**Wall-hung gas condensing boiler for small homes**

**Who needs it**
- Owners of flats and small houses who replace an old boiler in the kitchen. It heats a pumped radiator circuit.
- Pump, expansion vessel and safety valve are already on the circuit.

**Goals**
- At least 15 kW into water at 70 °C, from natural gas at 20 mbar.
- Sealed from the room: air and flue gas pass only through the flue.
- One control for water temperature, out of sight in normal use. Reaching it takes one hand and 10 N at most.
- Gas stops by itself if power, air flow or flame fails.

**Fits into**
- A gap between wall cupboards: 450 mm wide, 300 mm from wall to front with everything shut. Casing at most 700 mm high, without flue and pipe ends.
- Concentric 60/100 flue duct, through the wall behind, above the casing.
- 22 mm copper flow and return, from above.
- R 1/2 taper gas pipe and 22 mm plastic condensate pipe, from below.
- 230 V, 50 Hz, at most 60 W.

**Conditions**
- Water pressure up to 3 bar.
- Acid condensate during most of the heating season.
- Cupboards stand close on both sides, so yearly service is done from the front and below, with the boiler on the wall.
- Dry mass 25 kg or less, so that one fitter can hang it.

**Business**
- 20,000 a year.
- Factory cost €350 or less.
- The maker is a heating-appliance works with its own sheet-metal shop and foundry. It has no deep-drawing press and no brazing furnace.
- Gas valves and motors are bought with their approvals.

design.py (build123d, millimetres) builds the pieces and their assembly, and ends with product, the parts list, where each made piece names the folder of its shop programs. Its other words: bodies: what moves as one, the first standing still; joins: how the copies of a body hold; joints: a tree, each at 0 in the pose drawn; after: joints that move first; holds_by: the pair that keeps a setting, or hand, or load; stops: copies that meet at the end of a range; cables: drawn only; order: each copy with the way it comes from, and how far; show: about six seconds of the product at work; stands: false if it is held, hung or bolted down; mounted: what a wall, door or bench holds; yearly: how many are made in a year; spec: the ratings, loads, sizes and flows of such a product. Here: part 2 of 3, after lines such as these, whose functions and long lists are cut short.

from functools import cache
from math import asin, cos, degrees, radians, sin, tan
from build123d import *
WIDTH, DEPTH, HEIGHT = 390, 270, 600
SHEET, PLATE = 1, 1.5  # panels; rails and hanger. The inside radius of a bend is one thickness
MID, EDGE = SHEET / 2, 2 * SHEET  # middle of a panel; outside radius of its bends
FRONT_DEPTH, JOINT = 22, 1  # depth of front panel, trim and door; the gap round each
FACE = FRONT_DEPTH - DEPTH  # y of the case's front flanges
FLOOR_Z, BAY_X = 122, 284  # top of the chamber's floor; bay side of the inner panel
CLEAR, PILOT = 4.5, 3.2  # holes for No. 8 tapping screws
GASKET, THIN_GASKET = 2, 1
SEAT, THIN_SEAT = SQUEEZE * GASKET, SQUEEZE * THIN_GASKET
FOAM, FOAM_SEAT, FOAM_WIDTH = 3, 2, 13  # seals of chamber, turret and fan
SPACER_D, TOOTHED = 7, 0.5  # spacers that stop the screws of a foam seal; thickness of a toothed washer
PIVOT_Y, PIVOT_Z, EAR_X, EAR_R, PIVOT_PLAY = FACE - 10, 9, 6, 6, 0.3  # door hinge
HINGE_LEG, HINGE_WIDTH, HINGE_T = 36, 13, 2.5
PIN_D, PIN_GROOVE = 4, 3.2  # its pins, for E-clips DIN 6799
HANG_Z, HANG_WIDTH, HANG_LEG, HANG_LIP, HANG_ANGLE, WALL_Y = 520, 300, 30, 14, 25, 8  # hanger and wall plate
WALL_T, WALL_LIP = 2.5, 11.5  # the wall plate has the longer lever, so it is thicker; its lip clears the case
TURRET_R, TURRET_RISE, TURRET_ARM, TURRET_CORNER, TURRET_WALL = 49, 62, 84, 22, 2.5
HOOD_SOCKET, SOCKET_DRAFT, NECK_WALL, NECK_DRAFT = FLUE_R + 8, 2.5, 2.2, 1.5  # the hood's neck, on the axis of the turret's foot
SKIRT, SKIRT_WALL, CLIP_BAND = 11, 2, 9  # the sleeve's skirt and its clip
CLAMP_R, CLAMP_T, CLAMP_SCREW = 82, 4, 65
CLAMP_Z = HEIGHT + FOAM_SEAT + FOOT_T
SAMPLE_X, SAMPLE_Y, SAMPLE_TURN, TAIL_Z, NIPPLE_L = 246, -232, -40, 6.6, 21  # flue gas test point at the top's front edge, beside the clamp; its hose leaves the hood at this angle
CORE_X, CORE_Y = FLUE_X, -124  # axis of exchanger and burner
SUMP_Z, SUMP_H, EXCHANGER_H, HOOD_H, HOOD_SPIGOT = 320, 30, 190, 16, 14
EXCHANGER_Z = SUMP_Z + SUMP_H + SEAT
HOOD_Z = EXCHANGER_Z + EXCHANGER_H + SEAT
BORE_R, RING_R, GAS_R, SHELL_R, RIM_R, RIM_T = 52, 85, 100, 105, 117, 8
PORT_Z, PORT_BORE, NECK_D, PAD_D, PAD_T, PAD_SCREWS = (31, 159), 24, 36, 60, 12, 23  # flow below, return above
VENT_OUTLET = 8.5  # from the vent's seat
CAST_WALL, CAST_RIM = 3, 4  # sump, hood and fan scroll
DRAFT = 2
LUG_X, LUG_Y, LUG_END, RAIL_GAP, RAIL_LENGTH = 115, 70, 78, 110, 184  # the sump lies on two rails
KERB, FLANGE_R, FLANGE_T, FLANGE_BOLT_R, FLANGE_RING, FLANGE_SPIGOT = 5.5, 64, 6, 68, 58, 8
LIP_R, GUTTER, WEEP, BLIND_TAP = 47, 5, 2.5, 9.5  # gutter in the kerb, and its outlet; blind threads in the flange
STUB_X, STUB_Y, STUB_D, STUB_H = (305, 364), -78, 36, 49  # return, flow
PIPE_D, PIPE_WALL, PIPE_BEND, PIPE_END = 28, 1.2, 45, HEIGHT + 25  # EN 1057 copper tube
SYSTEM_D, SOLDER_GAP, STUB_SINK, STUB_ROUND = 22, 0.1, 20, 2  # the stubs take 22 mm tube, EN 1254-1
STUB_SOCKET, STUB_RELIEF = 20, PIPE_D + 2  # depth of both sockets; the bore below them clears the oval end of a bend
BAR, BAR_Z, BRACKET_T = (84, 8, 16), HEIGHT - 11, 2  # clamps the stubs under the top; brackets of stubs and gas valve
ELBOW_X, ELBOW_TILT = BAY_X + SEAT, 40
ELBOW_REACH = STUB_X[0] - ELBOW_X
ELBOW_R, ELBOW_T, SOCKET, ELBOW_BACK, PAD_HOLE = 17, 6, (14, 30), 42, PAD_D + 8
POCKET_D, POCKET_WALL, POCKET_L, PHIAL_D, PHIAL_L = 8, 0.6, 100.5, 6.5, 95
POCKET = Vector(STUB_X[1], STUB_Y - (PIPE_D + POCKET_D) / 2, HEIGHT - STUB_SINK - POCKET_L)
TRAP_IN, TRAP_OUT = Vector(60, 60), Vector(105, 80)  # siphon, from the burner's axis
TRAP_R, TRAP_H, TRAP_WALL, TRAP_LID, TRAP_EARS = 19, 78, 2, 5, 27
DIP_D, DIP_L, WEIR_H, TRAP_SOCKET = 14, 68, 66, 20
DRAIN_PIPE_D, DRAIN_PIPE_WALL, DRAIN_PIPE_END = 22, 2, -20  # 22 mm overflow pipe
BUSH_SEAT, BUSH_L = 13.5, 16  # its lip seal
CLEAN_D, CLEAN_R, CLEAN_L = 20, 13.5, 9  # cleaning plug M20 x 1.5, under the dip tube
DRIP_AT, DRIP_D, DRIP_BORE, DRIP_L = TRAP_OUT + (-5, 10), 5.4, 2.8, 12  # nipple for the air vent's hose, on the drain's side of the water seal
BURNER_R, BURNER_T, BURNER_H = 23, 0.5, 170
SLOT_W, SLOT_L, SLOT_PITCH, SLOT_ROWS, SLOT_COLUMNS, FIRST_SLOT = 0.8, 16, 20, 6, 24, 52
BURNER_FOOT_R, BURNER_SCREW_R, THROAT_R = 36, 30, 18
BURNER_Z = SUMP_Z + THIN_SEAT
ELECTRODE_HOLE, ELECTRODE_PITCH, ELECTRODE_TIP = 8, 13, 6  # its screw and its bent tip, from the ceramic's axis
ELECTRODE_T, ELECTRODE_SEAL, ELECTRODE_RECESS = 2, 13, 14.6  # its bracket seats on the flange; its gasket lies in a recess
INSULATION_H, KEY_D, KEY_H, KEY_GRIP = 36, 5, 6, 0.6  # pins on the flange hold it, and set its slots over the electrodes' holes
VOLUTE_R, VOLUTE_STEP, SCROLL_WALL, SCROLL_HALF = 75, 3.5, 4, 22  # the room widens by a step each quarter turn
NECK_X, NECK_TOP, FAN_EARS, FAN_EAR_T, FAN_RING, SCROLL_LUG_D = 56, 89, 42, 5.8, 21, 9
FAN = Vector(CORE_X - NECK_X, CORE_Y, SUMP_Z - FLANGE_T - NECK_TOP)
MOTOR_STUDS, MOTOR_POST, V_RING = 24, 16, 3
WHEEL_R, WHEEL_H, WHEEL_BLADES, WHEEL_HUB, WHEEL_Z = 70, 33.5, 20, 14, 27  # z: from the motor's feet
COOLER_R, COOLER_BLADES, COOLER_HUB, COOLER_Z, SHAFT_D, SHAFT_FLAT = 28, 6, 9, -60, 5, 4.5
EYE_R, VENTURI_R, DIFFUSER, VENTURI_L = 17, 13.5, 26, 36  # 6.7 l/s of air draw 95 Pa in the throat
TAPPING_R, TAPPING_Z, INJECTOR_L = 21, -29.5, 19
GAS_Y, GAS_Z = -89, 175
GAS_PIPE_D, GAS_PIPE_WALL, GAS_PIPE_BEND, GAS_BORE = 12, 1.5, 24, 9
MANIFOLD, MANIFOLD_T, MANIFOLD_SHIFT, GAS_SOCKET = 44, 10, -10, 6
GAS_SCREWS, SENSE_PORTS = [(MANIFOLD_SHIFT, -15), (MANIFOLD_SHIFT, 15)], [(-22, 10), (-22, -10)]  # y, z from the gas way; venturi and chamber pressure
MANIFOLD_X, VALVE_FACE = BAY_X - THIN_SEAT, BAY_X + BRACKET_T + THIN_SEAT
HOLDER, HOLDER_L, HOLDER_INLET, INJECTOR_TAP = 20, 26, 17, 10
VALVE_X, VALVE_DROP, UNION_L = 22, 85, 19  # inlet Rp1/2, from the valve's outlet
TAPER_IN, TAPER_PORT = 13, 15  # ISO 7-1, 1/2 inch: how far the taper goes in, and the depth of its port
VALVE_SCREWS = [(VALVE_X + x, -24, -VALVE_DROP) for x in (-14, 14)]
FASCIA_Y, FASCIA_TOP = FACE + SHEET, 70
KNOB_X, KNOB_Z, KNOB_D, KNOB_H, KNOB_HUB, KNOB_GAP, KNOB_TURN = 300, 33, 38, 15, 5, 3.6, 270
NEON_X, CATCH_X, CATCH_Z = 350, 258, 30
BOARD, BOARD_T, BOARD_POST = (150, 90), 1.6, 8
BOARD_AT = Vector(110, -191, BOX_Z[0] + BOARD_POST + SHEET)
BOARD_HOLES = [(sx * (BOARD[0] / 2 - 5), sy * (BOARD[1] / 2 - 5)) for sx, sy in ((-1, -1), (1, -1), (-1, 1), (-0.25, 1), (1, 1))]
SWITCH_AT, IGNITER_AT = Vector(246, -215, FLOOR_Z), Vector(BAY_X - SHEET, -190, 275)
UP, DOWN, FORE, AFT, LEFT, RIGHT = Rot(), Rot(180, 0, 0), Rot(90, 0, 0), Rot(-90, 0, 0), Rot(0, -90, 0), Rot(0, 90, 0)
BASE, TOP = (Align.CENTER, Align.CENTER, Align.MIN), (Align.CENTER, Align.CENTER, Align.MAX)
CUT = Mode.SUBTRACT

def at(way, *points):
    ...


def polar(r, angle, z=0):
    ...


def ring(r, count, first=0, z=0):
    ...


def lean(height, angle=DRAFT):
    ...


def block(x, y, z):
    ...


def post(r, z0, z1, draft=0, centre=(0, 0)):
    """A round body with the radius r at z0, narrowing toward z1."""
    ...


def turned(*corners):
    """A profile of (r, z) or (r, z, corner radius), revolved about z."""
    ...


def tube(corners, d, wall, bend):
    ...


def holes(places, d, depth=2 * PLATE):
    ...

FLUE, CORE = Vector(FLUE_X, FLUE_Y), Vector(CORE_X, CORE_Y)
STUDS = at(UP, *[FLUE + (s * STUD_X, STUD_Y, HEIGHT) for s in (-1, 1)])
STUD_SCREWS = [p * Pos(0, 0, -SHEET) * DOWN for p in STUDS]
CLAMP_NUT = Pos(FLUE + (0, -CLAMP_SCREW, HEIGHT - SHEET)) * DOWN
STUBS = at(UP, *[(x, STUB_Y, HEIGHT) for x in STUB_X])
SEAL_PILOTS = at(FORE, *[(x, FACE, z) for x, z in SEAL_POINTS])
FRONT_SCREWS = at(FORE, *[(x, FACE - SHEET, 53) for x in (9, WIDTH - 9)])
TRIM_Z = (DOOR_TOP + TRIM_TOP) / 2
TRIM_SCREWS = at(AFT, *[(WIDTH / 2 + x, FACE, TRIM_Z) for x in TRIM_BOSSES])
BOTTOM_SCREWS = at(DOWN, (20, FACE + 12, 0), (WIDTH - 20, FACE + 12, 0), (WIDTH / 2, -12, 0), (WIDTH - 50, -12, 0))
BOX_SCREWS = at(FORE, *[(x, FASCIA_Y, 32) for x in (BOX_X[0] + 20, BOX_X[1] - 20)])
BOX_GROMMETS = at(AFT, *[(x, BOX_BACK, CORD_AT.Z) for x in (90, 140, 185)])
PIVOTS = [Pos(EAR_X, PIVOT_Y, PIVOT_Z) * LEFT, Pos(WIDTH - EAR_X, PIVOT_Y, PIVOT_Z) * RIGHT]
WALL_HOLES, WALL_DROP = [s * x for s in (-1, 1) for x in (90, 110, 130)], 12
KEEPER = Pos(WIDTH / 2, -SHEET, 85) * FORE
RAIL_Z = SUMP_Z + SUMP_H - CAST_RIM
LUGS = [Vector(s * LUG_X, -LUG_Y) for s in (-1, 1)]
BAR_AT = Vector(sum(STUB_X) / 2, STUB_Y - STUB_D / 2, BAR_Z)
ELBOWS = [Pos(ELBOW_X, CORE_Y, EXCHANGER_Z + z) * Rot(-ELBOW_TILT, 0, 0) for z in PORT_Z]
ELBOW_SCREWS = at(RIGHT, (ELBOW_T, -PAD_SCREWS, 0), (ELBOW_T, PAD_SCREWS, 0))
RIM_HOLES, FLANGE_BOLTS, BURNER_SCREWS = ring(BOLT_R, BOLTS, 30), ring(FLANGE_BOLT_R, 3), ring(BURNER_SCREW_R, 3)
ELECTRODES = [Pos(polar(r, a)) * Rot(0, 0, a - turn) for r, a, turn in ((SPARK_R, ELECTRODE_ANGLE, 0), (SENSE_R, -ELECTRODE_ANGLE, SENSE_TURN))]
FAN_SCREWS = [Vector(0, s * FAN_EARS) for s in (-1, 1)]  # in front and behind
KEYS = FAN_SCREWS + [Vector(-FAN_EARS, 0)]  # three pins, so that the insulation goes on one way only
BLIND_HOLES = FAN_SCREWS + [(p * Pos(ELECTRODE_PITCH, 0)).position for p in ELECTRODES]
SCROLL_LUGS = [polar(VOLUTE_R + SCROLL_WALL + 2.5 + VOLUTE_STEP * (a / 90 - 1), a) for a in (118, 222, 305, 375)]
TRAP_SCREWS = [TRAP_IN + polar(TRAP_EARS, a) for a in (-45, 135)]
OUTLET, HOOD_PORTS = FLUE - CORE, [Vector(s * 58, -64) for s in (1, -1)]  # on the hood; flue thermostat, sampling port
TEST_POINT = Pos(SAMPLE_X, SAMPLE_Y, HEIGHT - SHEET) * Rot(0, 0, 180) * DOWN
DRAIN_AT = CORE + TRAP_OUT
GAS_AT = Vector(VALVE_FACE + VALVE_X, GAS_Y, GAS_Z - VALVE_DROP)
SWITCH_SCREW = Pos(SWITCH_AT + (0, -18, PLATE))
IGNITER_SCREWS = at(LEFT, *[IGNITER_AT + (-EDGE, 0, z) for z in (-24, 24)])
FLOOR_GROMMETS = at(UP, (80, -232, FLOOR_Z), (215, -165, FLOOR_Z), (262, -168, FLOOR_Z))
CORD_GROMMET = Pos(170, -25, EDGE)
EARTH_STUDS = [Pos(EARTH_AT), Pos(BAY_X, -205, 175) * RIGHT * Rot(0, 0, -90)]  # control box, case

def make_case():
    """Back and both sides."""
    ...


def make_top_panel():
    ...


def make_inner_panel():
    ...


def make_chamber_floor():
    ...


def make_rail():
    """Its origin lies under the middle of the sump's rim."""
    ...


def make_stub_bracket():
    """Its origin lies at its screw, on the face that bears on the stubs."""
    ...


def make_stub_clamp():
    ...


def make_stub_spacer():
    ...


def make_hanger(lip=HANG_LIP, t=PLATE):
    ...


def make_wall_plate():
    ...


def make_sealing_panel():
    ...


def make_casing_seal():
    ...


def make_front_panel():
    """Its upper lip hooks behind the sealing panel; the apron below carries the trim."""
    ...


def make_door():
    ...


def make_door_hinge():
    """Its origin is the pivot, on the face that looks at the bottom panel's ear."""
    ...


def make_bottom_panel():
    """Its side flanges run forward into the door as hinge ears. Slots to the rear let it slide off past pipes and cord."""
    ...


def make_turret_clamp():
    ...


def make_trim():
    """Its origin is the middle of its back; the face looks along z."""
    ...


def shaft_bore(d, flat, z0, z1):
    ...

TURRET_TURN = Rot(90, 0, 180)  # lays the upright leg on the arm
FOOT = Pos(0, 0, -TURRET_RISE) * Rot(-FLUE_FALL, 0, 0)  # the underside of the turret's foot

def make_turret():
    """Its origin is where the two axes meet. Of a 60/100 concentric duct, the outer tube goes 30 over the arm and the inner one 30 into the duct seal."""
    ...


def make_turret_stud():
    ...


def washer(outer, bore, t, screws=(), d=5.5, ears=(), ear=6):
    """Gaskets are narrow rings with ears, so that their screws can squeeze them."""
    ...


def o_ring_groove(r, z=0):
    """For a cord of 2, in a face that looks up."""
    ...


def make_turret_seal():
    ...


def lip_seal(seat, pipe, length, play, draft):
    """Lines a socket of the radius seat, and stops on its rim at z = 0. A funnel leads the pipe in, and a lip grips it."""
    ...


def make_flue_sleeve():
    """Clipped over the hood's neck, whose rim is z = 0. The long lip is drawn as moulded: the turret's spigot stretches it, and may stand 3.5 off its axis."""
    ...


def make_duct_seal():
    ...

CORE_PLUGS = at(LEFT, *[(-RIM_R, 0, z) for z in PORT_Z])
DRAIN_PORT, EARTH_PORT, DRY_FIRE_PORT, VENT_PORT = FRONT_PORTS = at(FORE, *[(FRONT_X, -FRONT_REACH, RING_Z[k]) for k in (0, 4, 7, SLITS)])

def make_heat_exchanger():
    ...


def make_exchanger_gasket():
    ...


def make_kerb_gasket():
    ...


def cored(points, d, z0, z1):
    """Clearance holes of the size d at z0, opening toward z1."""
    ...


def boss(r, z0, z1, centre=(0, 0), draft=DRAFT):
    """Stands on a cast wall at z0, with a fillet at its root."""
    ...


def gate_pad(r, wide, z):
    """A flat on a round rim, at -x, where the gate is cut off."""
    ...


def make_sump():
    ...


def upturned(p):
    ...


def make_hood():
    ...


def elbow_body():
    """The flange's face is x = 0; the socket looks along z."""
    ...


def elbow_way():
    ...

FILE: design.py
def make_water_elbow():
    with BuildPart() as elbow:
        add(elbow_body())
        add([elbow_way(), post((PIPE_D + SOLDER_GAP) / 2, *SOCKET, centre=(ELBOW_REACH, 0))], mode=CUT)
        add([p * post(5, 0, 5) for p in ELBOW_SCREWS], mode=CUT)  # spot faces
        holes(ELBOW_SCREWS, 5.5, ELBOW_T)
        holes([Pos(ELBOW_BACK, 0) * RIGHT], 10, ELBOW_BACK - ELBOW_REACH)  # M10 x 1, for a thermostat or a plug
    return elbow.part


def make_water_gasket():
    screws = ring(PAD_SCREWS, 2, 90)
    return washer(ELBOW_R + 0.5, PORT_BORE / 2, GASKET, screws, ears=screws)

def pipe_corners(flow):
    """From the middle of the elbow's socket floor."""
    slope = Vector(0, sin(radians(ELBOW_TILT)), cos(radians(ELBOW_TILT)))
    knee = slope * ((STUB_Y - CORE_Y) / slope.Y - SOCKET[0])
    corners = [Vector(), knee] + [knee + (STUB_X[1] - STUB_X[0], 0, 63)] * flow
    return corners + [Vector(corners[-1].X, knee.Y, PIPE_END - PIPE_STARTS[not flow].Z)]


PIPE_STARTS = [(p * Pos(ELBOW_REACH, 0, SOCKET[0])).position for p in ELBOWS]


def make_flow_pipe():
    return tube(pipe_corners(True), PIPE_D, PIPE_WALL, PIPE_BEND)


def make_return_pipe():
    return tube(pipe_corners(False), PIPE_D, PIPE_WALL, PIPE_BEND)


STUB_LOW, STUB_HIGH = PIPE_END - HEIGHT, STUB_H - STUB_SOCKET  # floors of the two sockets


def make_pipe_stub():
    """It is brazed mouth up, from a ring of filler that lies on the step at the end of the relief."""
    r, large, small, stop = STUB_D / 2, (PIPE_D + SOLDER_GAP) / 2, (SYSTEM_D + SOLDER_GAP) / 2, SYSTEM_D / 2 - 1
    relief, step = STUB_RELIEF / 2, STUB_LOW - STUB_SOCKET
    return turned((relief, -STUB_SINK), (r, -STUB_SINK), (r, STUB_H, STUB_ROUND), (small, STUB_H), (small, STUB_HIGH), (stop, STUB_HIGH), (stop, STUB_LOW),
                  (large, STUB_LOW), (large, step), (relief, step))


PIN_Z = 4


def make_phial_pocket():
    with BuildPart() as pocket:
        add(washer(POCKET_D / 2, POCKET_D / 2 - POCKET_WALL, POCKET_L))
        holes(at(RIGHT, (0, 0, PIN_Z)), 2, POCKET_D)
    return pocket.part


# ---- Condensate siphon: both pieces have their origin on the burner's axis, in their upper face
def trap_outline(r, z0, z1, draft=1):
    span = TRAP_OUT - TRAP_IN
    with BuildPart() as body:
        with BuildSketch(Plane.XY.offset(z0)):
            SlotCenterPoint(TRAP_IN + span / 2, TRAP_OUT, 2 * r)
        extrude(amount=z1 - z0, taper=draft)
    return body.part


def cup_moulding():
    """Condensate rises round the dip tube and spills down the standpipe."""
    floor, r = -TRAP_H, DRAIN_PIPE_D / 2
    with BuildPart() as cup:
        add(trap_outline(TRAP_R, 0, floor))
        add(trap_outline(TRAP_R - TRAP_WALL, 0, floor + TRAP_WALL), mode=CUT)
        add([post(r - 1, floor, floor + WEIR_H, 1, TRAP_OUT), post(BUSH_SEAT + TRAP_WALL + 0.5, floor, floor - TRAP_SOCKET, 1, TRAP_OUT)])
        add([post(r - 3, floor, floor + WEIR_H, 1, TRAP_OUT), post(BUSH_SEAT, floor - TRAP_SOCKET, floor, 0.5, TRAP_OUT)], mode=CUT)
        add(post(CLEAN_R, floor, floor - CLEAN_L, 1, TRAP_IN))
        add(post(CLEAN_D / 2 - 0.8, floor - CLEAN_L, floor + TRAP_WALL, 0.6, TRAP_IN), mode=CUT)
    return cup.part


def make_siphon_cup():
    with BuildPart() as cup:
        add(cup_moulding())
        holes([Pos(TRAP_IN - (0, 0, TRAP_H))], CLEAN_D, CLEAN_L)
    return cup.part


def make_siphon_lid():
    under = -TRAP_LID
    with BuildPart() as lid:
        add(trap_outline(TRAP_R + 1, -2.5, under))
        add([post(14, -2.5, 0, 2, TRAP_IN), post(DRIP_D / 2, -2.5, DRIP_L - 2.5, 1.5, DRIP_AT)])
        with BuildSketch(Plane.XY.offset(-2.5)) as ears:
            SlotCenterPoint(TRAP_IN, TRAP_SCREWS[0], 13)
        extrude(ears.sketch, amount=2.5, taper=2)
        extrude(ears.sketch, amount=-2.5, taper=1)
        add(trap_outline(TRAP_R - TRAP_WALL - 0.2, under, under - 2.5, 3) - trap_outline(TRAP_R - 2 * TRAP_WALL, under - 2.5, under, 3))  # sets the cup for welding
        add(post(DIP_D / 2 + 2, under, under - DIP_L, 0.7, TRAP_IN))
        add([post(DIP_D / 2, 0, under - DIP_L, 0.7, TRAP_IN), post(DRIP_BORE / 2, DRIP_L - 2.5, under, 0.7, DRIP_AT)], mode=CUT)
        add(Pos(TRAP_IN) * o_ring_groove(11), mode=CUT)  # groove for O-ring 20 x 2
        add([post(2.9, 0, under, 1, p) for p in TRAP_SCREWS], mode=CUT)
    return lid.part


DRAIN_PIPE_TOP = SUMP_Z - TRAP_LID - TRAP_H


def make_drain_bush():
    return lip_seal(BUSH_SEAT, DRAIN_PIPE_D / 2, BUSH_L, 0.25, 0.5)


def make_drain_pipe():
    return washer(DRAIN_PIPE_D / 2, DRAIN_PIPE_D / 2 - DRAIN_PIPE_WALL, DRAIN_PIPE_TOP - DRAIN_PIPE_END)


# ---- Burner and fan
def flange_casting():
    """The face that seats on the sump is z = 0."""
    with BuildPart() as flange:
        add([post(FLANGE_R, 0, -FLANGE_T, DRAFT), gate_pad(FLANGE_R, 9, 0), *[post(7, 0, -FLANGE_T, DRAFT, p) for p in FLANGE_BOLTS]])
        add(turned((BORE_R - 3.2, 0), (BORE_R + 0.7, 0), (BORE_R + 0.4, FLANGE_SPIGOT), (BORE_R - 2.7, FLANGE_SPIGOT)))  # centres it in the sump
        add([post(4.8, 0, FLANGE_SPIGOT, DRAFT, p) for p in BLIND_HOLES + KEYS[2:]])  # they also carry the insulation
        add([post(KEY_D / 2, FLANGE_SPIGOT, FLANGE_SPIGOT + KEY_H, 3, p) for p in KEYS])
        add([post(1.55, -FLANGE_T, BLIND_TAP - FLANGE_T, DRAFT, p) for p in BLIND_HOLES + KEYS[2:]], mode=CUT)  # leads for the drill
        add(o_ring_groove(FLANGE_RING), mode=CUT)  # groove for O-ring 114 x 2
        add([post(THROAT_R, -FLANGE_T, 0, -4), *cored(FLANGE_BOLTS, 5.5, -FLANGE_T, 0)], mode=CUT)
        add(cored([p.position for p in ELECTRODES], ELECTRODE_HOLE, SEAT - FLANGE_T, 0), mode=CUT)
        add([p * post(ELECTRODE_RECESS / 2, -FLANGE_T, SEAT - FLANGE_T, 5) for p in ELECTRODES], mode=CUT)
    return flange.part


def make_burner_flange():
    with BuildPart() as flange:
        add(flange_casting())
        holes(at(UP, *BURNER_SCREWS), 4, FLANGE_T)  # the burner's screws go in with sealant
        for d, deep in ((4, BLIND_TAP), (3.3, BLIND_TAP + 1.5)):
            holes([Pos(p - (0, 0, FLANGE_T)) for p in BLIND_HOLES], d, deep)
    return flange.part


def make_burner_foot():
    with BuildPart() as foot:
        add(washer(BURNER_FOOT_R, THROAT_R + 1, PLATE, BURNER_SCREWS, CLEAR))
        add([p * post(8.6, 0, PLATE) for p in ELECTRODES], mode=CUT)
    return foot.part


def make_burner_gasket():
    return washer(BURNER_R + 1.5, BURNER_R - 2, THIN_GASKET, BURNER_SCREWS, CLEAR, BURNER_SCREWS, 5.5)


def make_electrode_gasket():
    return washer(ELECTRODE_SEAL / 2, ELECTRODE_HOLE / 2, GASKET)


def make_burner_cap():
    return post(BURNER_R + 1.5, 0, SHEET)


def make_burner_tube():
    """Rolled, with a welded seam at +x, between two columns of flame slots."""
    with BuildPart() as burner:
        add(washer(BURNER_R, BURNER_R - BURNER_T, BURNER_H))
        with Locations(*[Pos(0, 0, FIRST_SLOT + row * SLOT_PITCH) for row in range(SLOT_ROWS)]):
            with PolarLocations(BURNER_R, SLOT_COLUMNS, 180 / SLOT_COLUMNS):
                Box(3, SLOT_W, SLOT_L, mode=CUT)
    return burner.part


NECK = Pos(NECK_X, 0) * AFT  # the scroll's outlet, in the scroll's own frame: z to the front, y up

TAPPING = Pos(TAPPING_R, 0, TAPPING_Z) * Rot(0, 90 + DRAFT, 0)  # on the cover


def volute(wall=0):
    """Four tangent arcs round the shaft, widening the way that the wheel turns, and a flat roof with the outlet."""
    top, step = VOLUTE_R + wall, VOLUTE_STEP
    last = degrees(asin((top - step / 2) / (top + 3.5 * step)))
    with BuildSketch(mode=Mode.PRIVATE) as outline:
        with BuildLine():
            arcs = [CenterArc(polar(step / 2 ** 0.5, 135 + 90 * k), top + (k - 0.5) * step, 90 * k, last if k == 4 else 90) for k in (1, 2, 3, 4)]
            Line(arcs[-1] @ 1, arcs[0] @ 0)
        make_face()
        fillet(outline.vertices().group_by(Axis.Y)[-1].sort_by(Axis.X)[-1], 8 + wall)
    return outline.sketch


def scroll_room():
    return extrude(Pos(0, 0, -SCROLL_HALF) * volute(), 2 * SCROLL_HALF - CAST_WALL, taper=1.5, mode=Mode.PRIVATE)


def neck_cores():
    """Outlet, groove for O-ring 40 x 2 and the holes for the two screws."""
    with BuildPart() as cores:
        with BuildSketch(Plane.XY.offset(NECK_TOP)):
            with Locations(*FAN_SCREWS):
                Circle(2.6)
        extrude(amount=-FAN_EAR_T - 1, taper=2.5)
        add([post(THROAT_R, NECK_TOP, 30, 1.3), o_ring_groove(FAN_RING, NECK_TOP)])
    return cores.part


SCROLL_LEFT = VOLUTE_R + VOLUTE_STEP + SCROLL_WALL


def make_fan_scroll():
    half, ear, floor = SCROLL_HALF, NECK_TOP - FAN_EAR_T, SCROLL_HALF - CAST_WALL
    studs, seal = [(s * MOTOR_STUDS, 0) for s in (-1, 1)], half + MOTOR_POST - WHEEL_Z + V_RING
    with BuildPart(mode=Mode.PRIVATE) as ears:
        with BuildSketch(Plane.XY.offset(ear - 1)):
            Ellipse(FAN_RING + 3.5, FAN_EARS + 7)
        extrude(amount=FAN_EAR_T + 1)
        add(turned((0, ear - lean(FAN_EARS, 1)), (2 * FAN_EARS, ear + lean(FAN_EARS, 1)), (2 * FAN_EARS, NECK_TOP), (0, NECK_TOP)), mode=Mode.INTERSECT)
    with BuildPart() as scroll:
        extrude(volute(SCROLL_WALL), half, both=True, taper=1.5)
        fillet(scroll.edges().group_by(Axis.Z)[-1], 2)
        add([post(SCROLL_LUG_D / 2 + 0.5, 0, z, 1.5, p) for p in SCROLL_LUGS for z in (-half, 4)])
        add([NECK * post(THROAT_R + CAST_WALL, 30, ear), NECK * ears.part, gate_pad(SCROLL_LEFT, 18, 3)])
        add([boss(5.5, half, half + MOTOR_POST, p) for p in studs])
        add([scroll_room(), NECK * neck_cores()], mode=CUT)
        add(boss(6, floor, seal))  # the shaft's V-ring runs on it
        add([post(2.9, half + MOTOR_POST, floor, 2, p) for p in studs] + cored([(0, 0)], SHAFT_D + 1, seal, half), mode=CUT)
        add([post(1.8, z0, z1, 2, p) for p in SCROLL_LUGS for z0, z1 in ((-half, 11 - half), (4, -7))], mode=CUT)  # screw holes, and cores behind them
    return scroll.part


def cover_casting():
    """Its face toward the wheel is z = 0. The venturi's throat gives gas valve and pressure switch a suction that falls with the air flow."""
    mouth = -VENTURI_L
    with BuildPart() as cover:
        with BuildSketch():
            add(volute(SCROLL_WALL))
            with Locations(*SCROLL_LUGS):
                Circle(SPACER_D / 2 + 3)
        extrude(amount=-CAST_WALL)
        add([boss(EYE_R + 4, -CAST_WALL, mouth, draft=5), gate_pad(SCROLL_LEFT, 14, 0)])
        with BuildSketch(Plane.XY.offset(-CAST_WALL)):  # rib for the tapping
            with Locations((TAPPING_R + lean(-TAPPING_Z - CAST_WALL), 0)):
                RectangleRounded(10, 11, 1.5, align=(Align.MAX, Align.CENTER))
        extrude(amount=CAST_WALL + mouth, taper=DRAFT)
        add(turned((0, 0), (EYE_R, 0), (VENTURI_R, -DIFFUSER), (VENTURI_R + 0.4, mouth, 3), (EYE_R + 1, mouth), (EYE_R + 1, mouth - 1), (0, mouth - 1)), mode=CUT)
        add(cored(SCROLL_LUGS, CLEAR, -CAST_WALL, 0), mode=CUT)
    return cover.part


def make_fan_cover():
    with BuildPart() as cover:
        add(cover_casting())
        holes([TAPPING], 5, TAPPING_R - VENTURI_R + 1)  # M5
    return cover.part


def make_fan_gasket():
    with BuildPart() as gasket:
        with BuildSketch():
            add(volute(SCROLL_WALL))
            with Locations(*SCROLL_LUGS):
                Circle(SPACER_D / 2 + 3.2)
                Circle(SPACER_D / 2, mode=CUT)
            add(volute(-0.6), mode=CUT)
        extrude(amount=FOAM)
    return gasket.part


def paddle_wheel(disc, tip, root, count, high, hub):
    """Radial blades and a hub stand on a disc; the bore grips a 5 mm shaft, flatted to 4.5."""
    with BuildPart() as wheel:
        add([post(disc, 2, 0, 1), post(4.8, 2, hub, 1)])
        with BuildSketch(Plane.XY.offset(2)):
            with PolarLocations((tip + root) / 2, count):
                Rectangle(tip - root, 1.8)
        extrude(amount=high - 2, taper=0.6)
        add(shaft_bore(SHAFT_D - 0.05, SHAFT_FLAT - 0.03, 0, hub), mode=CUT)
    return wheel.part


def make_impeller():
    return paddle_wheel(WHEEL_R, WHEEL_R - 0.5, EYE_R + 6, WHEEL_BLADES, WHEEL_H, WHEEL_HUB)


def make_motor_cooler():
    return paddle_wheel(COOLER_R, COOLER_R - 0.5, 9, COOLER_BLADES, 10, COOLER_HUB)


# ---- Gas train
def drilled(d, deep):
    """A blind hole, down from z = 0."""
    return turned((0, 0), (d / 2, 0), (d / 2, -deep), (0, -deep - lean(d / 2, 31)))


def pipe_socket():
    return drilled(GAS_PIPE_D + SOLDER_GAP, GAS_SOCKET)


def make_manifold():
    """In y and z about the gas way."""
    with BuildPart() as manifold:
        add(block((-MANIFOLD_T, 0), (MANIFOLD_SHIFT - MANIFOLD / 2, MANIFOLD_SHIFT + MANIFOLD / 2), (-MANIFOLD / 2, MANIFOLD / 2)))
        holes([RIGHT], GAS_BORE, MANIFOLD_T)
        holes(at(RIGHT, *[(0, y, z) for y, z in GAS_SCREWS]), 5.5, MANIFOLD_T)
        holes(at(RIGHT, *[(0, y, z) for y, z in SENSE_PORTS]), 5, MANIFOLD_T)
        add(Pos(-MANIFOLD_T, 0) * LEFT * pipe_socket(), mode=CUT)
    return manifold.part


def make_gas_gasket():
    ports = [Vector(z, y) for y, z in GAS_SCREWS + SENSE_PORTS]
    return washer(GAS_BORE / 2 + 3.5, GAS_BORE / 2, THIN_GASKET, ports, ears=ports)


def make_injector_holder():
    """The injector is screwed in at z = 0, with jointing compound."""
    with BuildPart() as holder:
        Box(HOLDER, HOLDER, HOLDER_L, align=TOP)
        add(drilled(GAS_BORE, HOLDER_INLET + 2), mode=CUT)
        holes([UP], 10, INJECTOR_TAP)  # M10 x 1
        add(Pos(0, -HOLDER / 2, -HOLDER_INLET) * FORE * pipe_socket(), mode=CUT)
    return holder.part


GAS_START = Vector(MANIFOLD_X - MANIFOLD_T + GAS_SOCKET, GAS_Y, GAS_Z)
INJECTOR_AT = FAN + (0, SCROLL_HALF + FOAM_SEAT + DIFFUSER + INJECTOR_L, 0)  # its tip lies in the venturi's throat
GAS_END = INJECTOR_AT + (0, HOLDER_INLET, GAS_SOCKET - HOLDER / 2)
GAS_CORNERS = [Vector(p) - GAS_START for p in (GAS_START, (225, GAS_Y, GAS_Z), (180, GAS_END.Y, GAS_Z), (FAN.X, GAS_END.Y, GAS_Z), GAS_END)]  # clear of the burner's way down


def make_injection_pipe():
    return tube(GAS_CORNERS, GAS_PIPE_D, GAS_PIPE_WALL, GAS_PIPE_BEND)


def make_board():
    with BuildPart() as board:
        with BuildSketch():
            Rectangle(*BOARD)
            with Locations(*BOARD_HOLES):
                Circle(1.6, mode=CUT)
        extrude(amount=BOARD_T)
    return board.part


# ---- Bought parts
def hexagon(flats, z0, z1):
    with BuildPart() as prism:
        with BuildSketch(Plane.XY.offset(z0)):
            RegularPolygon(flats / 2, 6, major_radius=False)
        extrude(amount=z1 - z0)
    return prism.part


def make_screw(d, length, head, high, point=0):
    """Pan head with a cross recess."""
    tip = [(0.1 * d, -length), (d / 2, point - length)] if point else [(0.4 * d, -length), (d / 2, 0.1 * d - length)]
    with BuildPart() as screw:
        add(turned((0, -length), *tip, (d / 2, 0), (head / 2, 0), (head / 2, 0.45 * high, 0.3 * high), (0.3 * head, high), (0, high)))
        with Locations(*[Pos(0, 0, high) * Rot(0, 0, a) for a in (0, 90)]):
            Box(0.52 * head, 0.14 * head, high, mode=CUT)
    return screw.part


def make_cap_screw(d, length, head, key):
    """Hexagon socket head."""
    with BuildPart() as screw:
        add([post(d / 2, -length, 0), post(head / 2, 0, d)])
        add(hexagon(key, d / 2, d), mode=CUT)
    return screw.part


def make_nut(d, flats, high):
    return hexagon(flats, 0, high) - post(d / 2, 0, high)


def make_weld_nut(d, side, high):
    """DIN 928: square, with no collar, so it lies flat over a clearance hole."""
    return block((-side / 2, side / 2), (-side / 2, side / 2), (0, high)) - post(d / 2, 0, high)


def make_o_ring(bore):
    return Solid.make_torus(bore / 2 + 1, 1)


def make_grommet(hole, bore):
    r = hole / 2
    return turned((bore / 2, 2), (r + 2, 2, 0.8), (r + 2, 0), (r, 0), (r, -SHEET), (r + 1.5, -SHEET), (r + 1.5, -SHEET - 2, 0.8), (bore / 2, -SHEET - 2))


def make_hinge_pin():
    head, r, groove = -SHEET - PIVOT_PLAY - HINGE_T, PIN_D / 2, PIN_GROOVE / 2
    return turned((0, head - 1.2), (3.5, head - 1.2), (3.5, head), (r, head), (r, 0.3), (groove, 0.3), (groove, 0.95), (r, 0.95), (r, 1.9), (r - 0.3, 2.2), (0, 2.2))


def make_e_clip():
    return washer(3.5, PIN_GROOVE / 2, 0.6) - block((0, 4), (-1.4, 1.4), (0, 0.6))


def make_v_ring():
    """It turns with the shaft; its back is z = 0."""
    r, lip = SHAFT_D / 2 - 0.1, -V_RING - 0.2
    return turned((r, 0), (r + 2, 0), (r + 2, -1.5), (r + 1, -1.7), (r + 2.3, lip + 0.4), (r + 2, lip), (r, -2))


def make_limit_thermostat():
    with BuildPart() as stat:
        add([post(5, -7, 0), hexagon(17, 0, 4), post(7.5, 4, 12), post(1.5, 12, 14)])  # M10 x 1, hexagon, body, reset button
        add(block((-15, 15), (-3.15, 3.15), (10.2, 11)))  # two 6.3 tabs
    return stat.part


def make_electrode():
    """It goes in from outside. One screw clamps its bracket square on the flange, at z = 0."""
    with BuildPart() as electrode:
        with BuildLine():
            FilletPolyline((0, 0, 51), (0, 0, 61.5), (-ELECTRODE_TIP, 0, 61.5), radius=3)
        with BuildSketch(Plane.XY.offset(51)):
            Circle(1.25)
        sweep()
        with BuildSketch():
            Circle(ELECTRODE_SEAL / 2)
            SlotCenterPoint((ELECTRODE_PITCH / 2, 0), (ELECTRODE_PITCH, 0), 11)
        extrude(amount=-ELECTRODE_T)
        add([post(3.5, -20, 51), post(2, -29, -20)])  # ceramic, terminal
        holes([Pos(ELECTRODE_PITCH, 0)], 4.3)
    return electrode.part


def make_insulation():
    """Ceramic fibre: it floors the combustion chamber, and shields flange and kerb."""
    with BuildPart() as pad:
        with BuildSketch():
            Circle(LIP_R - 0.5)
            Circle(BURNER_R + 2, mode=CUT)
            with Locations(*[p * Pos(-ELECTRODE_TIP / 2, 0) for p in ELECTRODES]):
                SlotCenterToCenter(ELECTRODE_TIP, ELECTRODE_HOLE + 1, mode=CUT)
        extrude(amount=INSULATION_H)
        with BuildSketch():  # radial notches, which the flange's tapered pins wedge into
            for p in KEYS:
                SlotCenterPoint(p + 3 * p.normalized(), p - p.normalized(), KEY_D - KEY_GRIP)
        extrude(amount=KEY_H + 1, mode=CUT)
    return pad.part


def make_motor_stator():
    """Shaded-pole motor, frame 61, stack 25: the feet are z = 0, the coil is at -y."""
    with BuildPart() as stator:
        add([block((-30.5, 30.5), (-42, 22), (-27, -2)), block((-17.5, 17.5), (-53, -19), (-38, 9))])
        add([block((-29.5, 29.5), (-6.5, 6.5), (-29, 0)), block((-18, 18), (-6.5, 6.5), (-36, 7)), post(8, -43, 14)])
        add([post(2, 0, 25, centre=(s * MOTOR_STUDS, 0)) for s in (-1, 1)])
        add([block((x - 3.15, x + 3.15), (-36.4, -35.6), (-46, -38)) for x in (-9, 9)])
        add([post(15, -33, 4), post(SHAFT_D / 2 + 0.05, -43, 14)], mode=CUT)
    return stator.part


def make_motor_rotor():
    return Part() + [post(14.7, -28.5, -0.5), post(SHAFT_D / 2, COOLER_Z + COOLER_HUB, WHEEL_Z), shaft_bore(SHAFT_D, SHAFT_FLAT, -64, 46)]


def make_gas_valve():
    """Twin solenoid valve with an air/gas ratio servo, drawn open. Its outlet face is x = 0."""
    y = (MANIFOLD_SHIFT - MANIFOLD / 2, 16)
    with BuildPart() as valve:
        add(block((0, 2 * VALVE_X), y, (-VALVE_DROP, MANIFOLD / 2)))
        chamfer(valve.edges().filter_by(Axis.Y).group_by(Axis.X)[0].sort_by(Axis.Z)[0], 1.5)
        add([block((6, 38), (y[0] - 34, y[0]), z) for z in ((-75, -40), (-30, 5))])  # solenoids
        add([block((x - 3.15, x + 3.15), (y[0] - 42, y[0] - 34), (-12.4, -11.6)) for x in (14, 30)])
        add(block((18.85, 25.15), (y[0] - 42, y[0] - 34), (-25.4, -24.6)))  # earth
        add([RIGHT * post(GAS_BORE / 2, 0, VALVE_X), post(5, -VALVE_DROP, 5, centre=(VALVE_X, 0))], mode=CUT)
        add(post(20.955 / 2, -VALVE_DROP, TAPER_PORT - VALVE_DROP, centre=(VALVE_X, 0)), mode=CUT)  # Rp1/2
        holes(at(RIGHT, *[(0, *p) for p in GAS_SCREWS]) + at(UP, *VALVE_SCREWS), 5, 12)
        holes(at(RIGHT, *[(0, *p) for p in SENSE_PORTS]), 3, 6)
    return valve.part


def make_union_tail():
    """R1/2 taper; it goes into the gas valve with jointing compound, by a hexagon key. The valve's face is z = 0."""
    return Part() + [post(20.955 / 2, -14, TAPER_IN), post(12, 2 - UNION_L, -14)] - hexagon(10, -UNION_L, TAPER_IN)


def make_union_nut():
    return hexagon(30, -27, -11) - [post(10.65, -14, -11), post(26.441 / 2, -27, -14)]  # G3/4


def make_cock_body():
    """Ball valve with the union's G3/4 above and Rc1/2 below; the stem lies along -y."""
    end = -13 - TAPER_PORT
    with BuildPart() as body:
        add([post(26.441 / 2, 13.5, 24), hexagon(27, 8.5, 13.5), post(12, -11, 8.5), hexagon(25, end, -11), FORE * post(5, 0, 18.6)])
        add([post(5, end, 24), post(20.955 / 2, end, -13), FORE * post(2.6, 0, 19)], mode=CUT)
        Sphere(7.15, mode=CUT)
    return body.part


def make_cock_handle():
    with BuildPart() as handle:
        Sphere(7)
        add([FORE * post(2.5, 0, 20), FORE * post(5, 18.9, 30), block((-2.75, 2.75), (-30, -18.9), (-13, 13))])
        add(post(5, -8, 8), mode=CUT)
    return handle.part


def make_injector():
    return Part() + [post(5, -7, 0), hexagon(13, 0, 5), post(4, 5, INJECTOR_L)] - [post(1.9, 0, INJECTOR_L), post(3, -7, INJECTOR_L - 5)]


def make_hose_barb():
    return Part() + [post(2.5, -4.5, 0), hexagon(8, 0, 4), post(2, 4, 18), *[post(2.4, z, z + 4, 5) for z in (6, 10, 14)]] - post(1.25, -4.5, 18)


def make_plug(d, length, collar, key):
    return Part() + [post(d / 2, -length, 0), post(collar / 2, 0, 3)] - hexagon(key, 3 - key, 3)


def make_air_vent():
    """Its cap is closed: air and water leave by the outlet, which swivels."""
    outlet = Pos(0, 0, VENT_OUTLET) * RIGHT
    return Part() + [post(5, -7, 0), hexagon(14, 0, 5), post(6.5, 5, 13), outlet * post(2.4, 0, 18)] - outlet * post(1.25, 0, 18)


def make_hose_elbow():
    """M10 x 1 taper, for a 6 mm hose along x."""
    tail = Pos(0, 0, TAIL_Z) * RIGHT
    return Part() + [post(5, -8, 0), block((-5.5, 5.5), (-5.5, 5.5), (0, 12.1)), tail * post(3.5, 0, 22.5)] - [post(2, -8, TAIL_Z + 2.5), tail * post(2, 0, 22.5)]


def make_sampling_nipple():
    """A bulkhead elbow. The analyser's 6 mm tube goes on in place of the cap."""
    return make_hose_elbow() + [hexagon(14, 0, 2.5), post(3, -NIPPLE_L, -8)] - post(2, -NIPPLE_L, TAIL_Z)


def make_sampling_cap():
    return turned((0, 0), (2.8, 0), (2.8, 12), (4.5, 12), (4.5, -1.5, 1), (0, -1.5))


def make_sleeve_clip():
    """Worm-drive clip, drawn tight, with its screw at the front."""
    r, half = HOOD_SOCKET + NECK_WALL + SKIRT_WALL - 0.25, CLIP_BAND / 2
    worm = Pos(0, -r - 5.2) * RIGHT
    return Pos(0, 0, -half) * washer(r + 0.7, r, CLIP_BAND) + [block((-7, 7), (-r - 5.2, -r - 0.1), (-half, half)), worm * post(half, -7, 7), worm * hexagon(7, 7, 13)]


def make_siphon_plug():
    return Part() + [post(CLEAN_D / 2, -CLEAN_L - 1, 0), post(CLEAN_R, 0, 2.5), hexagon(19, 2.5, 7)] - post(CLEAN_D / 2 - 2.5, -CLEAN_L - 1, 0)


def make_lock_nut():
    return make_nut(4, 7, 3.2) + Pos(0, 0, 3.2) * washer(3.3, 2, 1.8)


def make_pressure_switch():
    with BuildPart() as switch:
        add([block((-15, 15), (-25, 0), (0, PLATE)), block((-15, 15), (-PLATE, 0), (0, 45)), Pos(0, 0, 42) * AFT * post(24, 0, 24)])
        add([block((x - 3.15, x + 3.15), (11.6, 12.4), (64, 74)) for x in (-6, 6)] + [Pos(-12, 0, 42) * AFT * post(3, 20, 34)])
        holes([Pos(SWITCH_SCREW.position - SWITCH_AT)], CLEAR)
    return switch.part


def make_spark_generator():
    with BuildPart() as unit:
        add([block((-28, 0), (-24, 24), (-17, 17)), block((-EDGE, 0), (-8, 8), (-30, 30)), Pos(-14, 0) * AFT * post(3, 24, 34)])
        add([block((x - 3.15, x + 3.15), (-32, -24), (-0.4, 0.4)) for x in (-20, -8)])
        add(block((-17.15, -10.85), (-32, -24), (10.6, 11.4)))  # earth: the spark's way back to the winding
        holes([Pos(p.position - IGNITER_AT) * LEFT for p in IGNITER_SCREWS], CLEAR)
    return unit.part


def make_thermostat_body():
    with BuildPart() as body:
        add([block((-23, 23), (-12, 12), (-1.5, 0)), block((-22, 22), (-18, 18), (-27, -1.5)), post(12, -30, -27)])
        add([block((x - 3.15, x + 3.15), (18, 28), (-21.4, -20.6)) for x in (-10, 10)])
        add([post(3.1, -4.5, 0), *[post(2, -6.5, 0, centre=(x, 0)) for x in (-14, 14)]], mode=CUT)
    return body.part


def make_thermostat_spindle():
    return post(3, -4.3, 6) + shaft_bore(6, 4.6, 6, SHEET + KNOB_GAP + KNOB_H - 2.5)


def make_split_pin():
    with BuildPart() as pin:
        add([post(0.875, -POCKET_D - 1, 1), Pos(0, 0, 2) * FORE * Solid.make_torus(1.3, 0.45)])
        add([Pos(0, 0, -POCKET_D - 0.6) * Rot(0, a, 0) * post(0.45, 0, 7) for a in (-120, 120)])
    return pin.part


def make_neon_lamp():
    return Part() + [post(6, 0, 1.8), post(3.5, 1.8, 3.1, 30), post(5, -30, 0), *[post(0.7, -45, -30, centre=(x, 0)) for x in (-2, 2)]]


def make_door_catch():
    reach = FASCIA_Y + DEPTH - SHEET
    return turned((0, reach), (6.5, reach, 0.5), (6.5, 0), (5, 0), (5, -SHEET - 0.1), (5.5, -SHEET - 0.1), (4.3, -7), (0, -7))

def make_cord_grip():
    with BuildPart() as grip:
        add(turned((3.4, -9.6), (5.1, -9.6), (6.5, -SHEET - 0.1), (5.9, -SHEET - 0.1), (5.9, 0), (3.4, 0)) & block((-7, 7), (-5.3, 5.3), (-10, 0)))
        add(washer(7.5, 3.4, 6.4) & block((-8, 8), (-6.6, 6.6), (0, 7)))
    return grip.part

def make_terminal_strip():
    with BuildPart() as strip:
        add([block((-10.5, 10.5), (-2.5, 2.5), (0, 2.5)), *[block((x - 3.5, x + 3.5), (y, y + 6), (0, 13)) for x in (-8, 0, 8) for y in (-8.25, 2.25)]])
        add([block((x - 1.8, x + 1.8), (-3, 3), (0, 6.4)) for x in (-8, 0, 8)])
        holes(at(UP, (-4, 0), (4, 0)), 2.7)
        holes(at(FORE, *[(x, 0, 3.4) for x in (-8, 0, 8)]), 2.8, 9)
    return strip.part


def make_ring_terminal(d):
    return Part() + [washer(d / 2 + 2, d / 2 + 0.15, 0.75), block((3, 8), (-1.4, 1.4), (0, 0.75)), Pos(0, 0, 2.15) * RIGHT * post(2.15, 7, 17)]


# ---- Places of the units
SUMP, EXCHANGER = Pos(CORE + (0, 0, SUMP_Z)), Pos(CORE + (0, 0, EXCHANGER_Z))
HOOD, HOOD_RIM = Pos(CORE + (0, 0, HOOD_Z + HOOD_H)) * DOWN, Pos(FLUE + (0, 0, HOOD_Z + HOOD_H + HOOD_SPIGOT))
BURNER, TURRET = Pos(CORE + (0, 0, BURNER_Z)), Pos(FLUE + (0, 0, HEIGHT + FOAM_SEAT)) * FOOT.inverse()
SCROLL = Pos(FAN) * FORE
COVER = SCROLL * Pos(0, 0, -SCROLL_HALF - FOAM_SEAT)
MOTOR = SCROLL * Pos(0, 0, SCROLL_HALF + MOTOR_POST) * Rot(0, 180, 0)
ELECTRODE_SEATS = [SUMP * p * Pos(0, 0, -FLANGE_T) for p in ELECTRODES]  # spark, flame
FLOW_PORT, RETURN_PORT = [p * Pos(ELBOW_BACK, 0) * RIGHT for p in ELBOWS]
FLUE_PORT, SAMPLE_PORT = [HOOD * Pos(upturned(p)) * DOWN for p in HOOD_PORTS]
M10_SEATS = [FLOW_PORT, EXCHANGER * DRY_FIRE_PORT, FLUE_PORT, RETURN_PORT, EXCHANGER * DRAIN_PORT, TEST_POINT, EXCHANGER * VENT_PORT]
ON_RINGS = [p * Pos(0, 0, 1) for p in M10_SEATS]
STATS, PLUGS, (NIPPLE, VENT) = ON_RINGS[:3], ON_RINGS[3:5], ON_RINGS[5:]
SAMPLE_ELBOW = SAMPLE_PORT * Pos(0, 0, 2) * Rot(0, 0, SAMPLE_TURN)  # its thread goes in with sealant
CLEANING = SUMP * Pos(TRAP_IN - (0, 0, TRAP_LID + TRAP_H + CLEAN_L)) * DOWN
EARTH_RINGS = [p * Pos(0, 0, z) * Rot(0, 0, a) for p in EARTH_STUDS for z, a in ((3.2, 90), (3.95, 180))] + [EXCHANGER * EARTH_PORT * Rot(0, 0, -90)]
COVER_SEATS = [SCROLL * Pos(p - (0, 0, SCROLL_HALF)) * DOWN for p in SCROLL_LUGS]
FAN_SEATS = [SUMP * Pos(p - (0, 0, FLANGE_T + FAN_EAR_T + 0.05)) * DOWN for p in FAN_SCREWS]
WASHED = Pos(0, 0, TOOTHED)  # toothed washers cut the paint and so earth each panel, and lock the fan's screws
BARBS = [COVER * TAPPING, Pos(MANIFOLD_X - MANIFOLD_T, GAS_Y + SENSE_PORTS[0][0], GAS_Z + SENSE_PORTS[0][1]) * LEFT]
VALVE, COCK = Pos(VALVE_FACE, GAS_Y, GAS_Z), Pos(GAS_AT - (0, 0, UNION_L + 24))
THERMOSTAT, NEON = Pos(KNOB_X, FASCIA_Y + SHEET, KNOB_Z) * FORE, Pos(NEON_X, FASCIA_Y, KNOB_Z) * FORE
DIAL = THERMOSTAT * Rot(0, 0, KNOB_TURN / 2)  # at off
HANG_T = (PLATE + WALL_T) / 2  # mean of the two lips
HANG_DROP = (HANG_T + (WALL_Y - HANG_T) * cos(radians(HANG_ANGLE))) / sin(radians(HANG_ANGLE))
WALL_PLATE = Pos(WIDTH / 2, WALL_Y, HANG_Z - HANG_DROP)
POSTS = [Pos(BOARD_AT + p) for p in BOARD_HOLES]
HUNG = Pos(0, 0, -DRAIN_PIPE_END) * Rot(0, 0, -90)  # the whole boiler: the wall is at +x, the drain ends at z = 0

if __name__ == "__main__":
    tapping, m4_8, m4_10, m5_16 = make_screw(4.2, 9.5, 8, 3.5, 3.4), make_screw(4, 8, 8, 3.1), make_screw(4, 10, 8, 3.1), make_screw(5, 16, 9.5, 3.7)
    m3_6, m4_6, m5_20, m4_nut = make_screw(3, 6, 5.6, 2.4), make_screw(4, 6, 8, 3.1), make_screw(5, 20, 9.5, 3.7), make_nut(4, 7, 3.2)
    long_tapping, m5_12, wall_screw = make_screw(4.2, 13, 8, 3.5, 3.4), make_screw(5, 12, 9.5, 3.7), make_screw(4.8, 45, 9.1, 4, 3.8)
    spacer, toothed = washer(SPACER_D / 2, 2.15, FOAM_SEAT), washer(4, 2.15, TOOTHED)
    rail, stud, stub, elbow, limit = make_rail(), make_turret_stud(), make_pipe_stub(), make_water_elbow(), make_limit_thermostat()
    assembly = Compound(children=[
        Location() * make_case(),  # Case-1
        Location() * make_top_panel(),  # Top panel-1
        Location() * make_inner_panel(),  # Inner panel-1
        Location() * make_chamber_floor(),  # Chamber floor-1
        *[Pos(CORE + (0, 0, RAIL_Z)) * Rot(0, 0, a) * rail for a in (180, 0)],  # Rail
        *[Pos(CORE + (p.X, LUG_END + 3.5, RAIL_Z)) * (post(3, 0, 4.5) + post(8, 4.5, 6.5)) for p in LUGS],  # Rail stud
        Pos(WIDTH / 2, 0, HANG_Z) * make_hanger(),  # Hanger-1
        WALL_PLATE * make_wall_plate(),  # Wall plate-1
        CLAMP_NUT * make_weld_nut(8, 14, 6.5),  # Weld nut-1
        Pos(0, SHEET) * KEEPER * DOWN * washer(7.5, 2.6, WALL_Y),  # Wall spacer-1
        *[p * wall_screw for p in [KEEPER] + [WALL_PLATE * Pos(x, -WALL_T, -WALL_DROP) * FORE for x in WALL_HOLES[1::3]]],  # Wall screw
        Pos(0, FACE - FOAM_SEAT) * make_sealing_panel(),  # Sealing panel-1
        Pos(0, FACE - (FOAM_SEAT + FOAM) / 2) * make_casing_seal(),  # Casing seal-1
        *[p * spacer for p in SEAL_PILOTS + COVER_SEATS],  # Spacer
        *[p * toothed for p in FRONT_SCREWS + BOTTOM_SCREWS + BOX_SCREWS + FAN_SEATS],  # Toothed washer
        *[p * Pos(0, 0, FOAM_SEAT + SHEET) * tapping for p in SEAL_PILOTS],  # Sealing screw
        Location() * make_front_panel(),  # Front panel-1
        *[p * WASHED * tapping for p in FRONT_SCREWS],  # Front screw
        Pos(WIDTH / 2, FACE - JOINT, TRIM_Z) * FORE * make_trim(),  # Trim-1
        *[p * long_tapping for p in TRIM_SCREWS],  # Trim screw
        Location() * make_door(),  # Door-1
        *[p * Pos(0, 0, -SHEET - PIVOT_PLAY) * RIGHT * make_door_hinge() for p in PIVOTS],  # Door hinge
        *[p * make_hinge_pin() for p in PIVOTS],  # Hinge pin
        *[p * Pos(0, 0, 0.32) * Rot(0, 0, -90) * make_e_clip() for p in PIVOTS],  # Hinge clip
        Location() * make_bottom_panel(),  # Bottom panel-1
        *[p * WASHED * tapping for p in BOTTOM_SCREWS],  # Bottom screw
        *[p * make_grommet(12, 4) for p in FLOOR_GROMMETS + BOX_GROMMETS],  # Grommet
        CORD_GROMMET * make_grommet(12, 8),  # Cord grommet-1
        TURRET * make_turret(),  # Turret-1
        TURRET * TURRET_TURN * Pos(0, 0, -TURRET_ARM) * DOWN * make_duct_seal(),  # Duct seal-1
        Pos(FLUE + (0, 0, HEIGHT)) * make_turret_seal(),  # Turret seal-1
        Pos(FLUE + (0, 0, CLAMP_Z)) * make_turret_clamp(),  # Turret clamp-1
        Pos(FLUE + (0, -CLAMP_SCREW, HEIGHT)) * washer(7.5, 4.2, CLAMP_Z - HEIGHT),  # Clamp spacer-1
        Pos(FLUE + (0, -CLAMP_SCREW, CLAMP_Z + CLAMP_T)) * make_screw(8, 20, 16, 6),  # Clamp screw-1
        *[p * stud for p in STUDS],  # Turret stud
        *[p * tapping for p in STUD_SCREWS],  # Stud screw
        HOOD_RIM * make_flue_sleeve(),  # Flue sleeve-1
        HOOD_RIM * Pos(0, 0, -SKIRT / 2) * make_sleeve_clip(),  # Sleeve clip-1
        EXCHANGER * make_heat_exchanger(),  # Heat exchanger-1
        *[EXCHANGER * p * make_exchanger_gasket() for p in (DOWN, Pos(0, 0, EXCHANGER_H))],  # Exchanger gasket
        EXCHANGER * DOWN * make_kerb_gasket(),  # Kerb gasket-1
        SUMP * make_sump(),  # Sump-1
        HOOD * make_hood(),  # Hood-1
        *[SUMP * Pos(p + (0, 0, SUMP_H - CAST_RIM)) * DOWN * m5_12 for p in RIM_HOLES],  # Sump screw
        *[HOOD * Pos(p + (0, 0, HOOD_H - CAST_RIM)) * DOWN * m5_12 for p in RIM_HOLES],  # Hood screw
        *[SUMP * Pos(p + (0, 0, SUMP_H)) * tapping for p in LUGS],  # Rail screw
        *[EXCHANGER * p * washer(10, 8.1, 1.5) for p in CORE_PLUGS],  # Core plug ring
        *[EXCHANGER * p * Pos(0, 0, 1.5) * make_plug(16, 12, 21, 8) for p in CORE_PLUGS],  # Core plug
        *[p * Pos(-SEAT, 0) * RIGHT * make_grommet(PAD_HOLE, PAD_D - 1) for p in ELBOWS],  # Pad grommet
        *[p * elbow for p in ELBOWS],  # Water elbow
        *[p * Pos(-SEAT, 0) * RIGHT * make_water_gasket() for p in ELBOWS],  # Water gasket
        *[p * q * make_cap_screw(5, 16, 8.5, 4) for p in ELBOWS for q in ELBOW_SCREWS],  # Elbow screw
        Pos(PIPE_STARTS[0]) * make_flow_pipe(),  # Flow pipe-1
        Pos(PIPE_STARTS[1]) * make_return_pipe(),  # Return pipe-1
        *[p * stub for p in STUBS],  # Pipe stub
        Pos(BAR_AT + (0, STUB_D, 0)) * make_stub_bracket(),  # Stub bracket-1
        Pos(BAR_AT + (0, STUB_D + BRACKET_T, 0)) * AFT * make_weld_nut(5, 9, 4.2),  # Stub nut-1
        Pos(BAR_AT) * make_stub_clamp(),  # Stub clamp-1
        Pos(BAR_AT + (0, STUB_D, 0)) * FORE * make_stub_spacer(),  # Stub spacer-1
        Pos(BAR_AT - (0, BAR[1], 0)) * FORE * make_cap_screw(5, 55, 8.5, 4),  # Stub screw-1
        Pos(POCKET) * make_phial_pocket(),  # Phial pocket-1
        Pos(POCKET + (0, 0, PIN_Z + 1)) * post(PHIAL_D / 2, 0, PHIAL_L),  # Thermostat phial-1
        Pos(POCKET + (-POCKET_D / 2, 0, PIN_Z)) * LEFT * make_split_pin(),  # Split pin-1
        *[p * washer(7, 5.1, 1) for p in M10_SEATS],  # Sealing ring
        *[p * make_plug(10, 8, 14, 5) for p in PLUGS],  # Drain plug
        SAMPLE_ELBOW * make_hose_elbow(),  # Sampling elbow-1
        NIPPLE * make_sampling_nipple(),  # Sampling nipple-1
        TEST_POINT * Pos(0, 0, -SHEET) * DOWN * make_nut(10, 16, 5),  # Sampling nut-1
        NIPPLE * Pos(0, 0, -NIPPLE_L) * make_sampling_cap(),  # Sampling cap-1
        VENT * make_air_vent(),  # Air vent-1
        STATS[0] * limit,  # Overheat thermostat-1
        STATS[1] * limit,  # Dry fire thermostat-1
        STATS[2] * limit,  # Flue thermostat-1
        SUMP * make_siphon_lid(),  # Siphon lid-1
        SUMP * Pos(0, 0, -TRAP_LID) * make_siphon_cup(),  # Siphon cup-1
        SUMP * Pos(TRAP_IN - (0, 0, 0.75)) * make_o_ring(20),  # Siphon O-ring-1
        *[SUMP * Pos(p - (0, 0, TRAP_LID)) * DOWN * m5_16 for p in TRAP_SCREWS],  # Siphon screw
        CLEANING * washer(CLEAN_R - 0.2, CLEAN_D / 2, GASKET),  # Siphon washer-1
        CLEANING * Pos(0, 0, SEAT) * make_siphon_plug(),  # Siphon plug-1
        Pos(DRAIN_AT + (0, 0, DRAIN_PIPE_END)) * make_drain_pipe(),  # Drain pipe-1
        Pos(DRAIN_AT + (0, 0, DRAIN_PIPE_TOP - TRAP_SOCKET)) * DOWN * make_drain_bush(),  # Drain bush-1
        Pos(DRAIN_AT + (0, 0, FLOOR_Z)) * make_grommet(28, DRAIN_PIPE_D - 0.6),  # Drain grommet-1
        SUMP * make_burner_flange(),  # Burner flange-1
        SUMP * Pos(0, 0, -0.75) * make_o_ring(2 * FLANGE_RING - 2),  # Flange O-ring-1
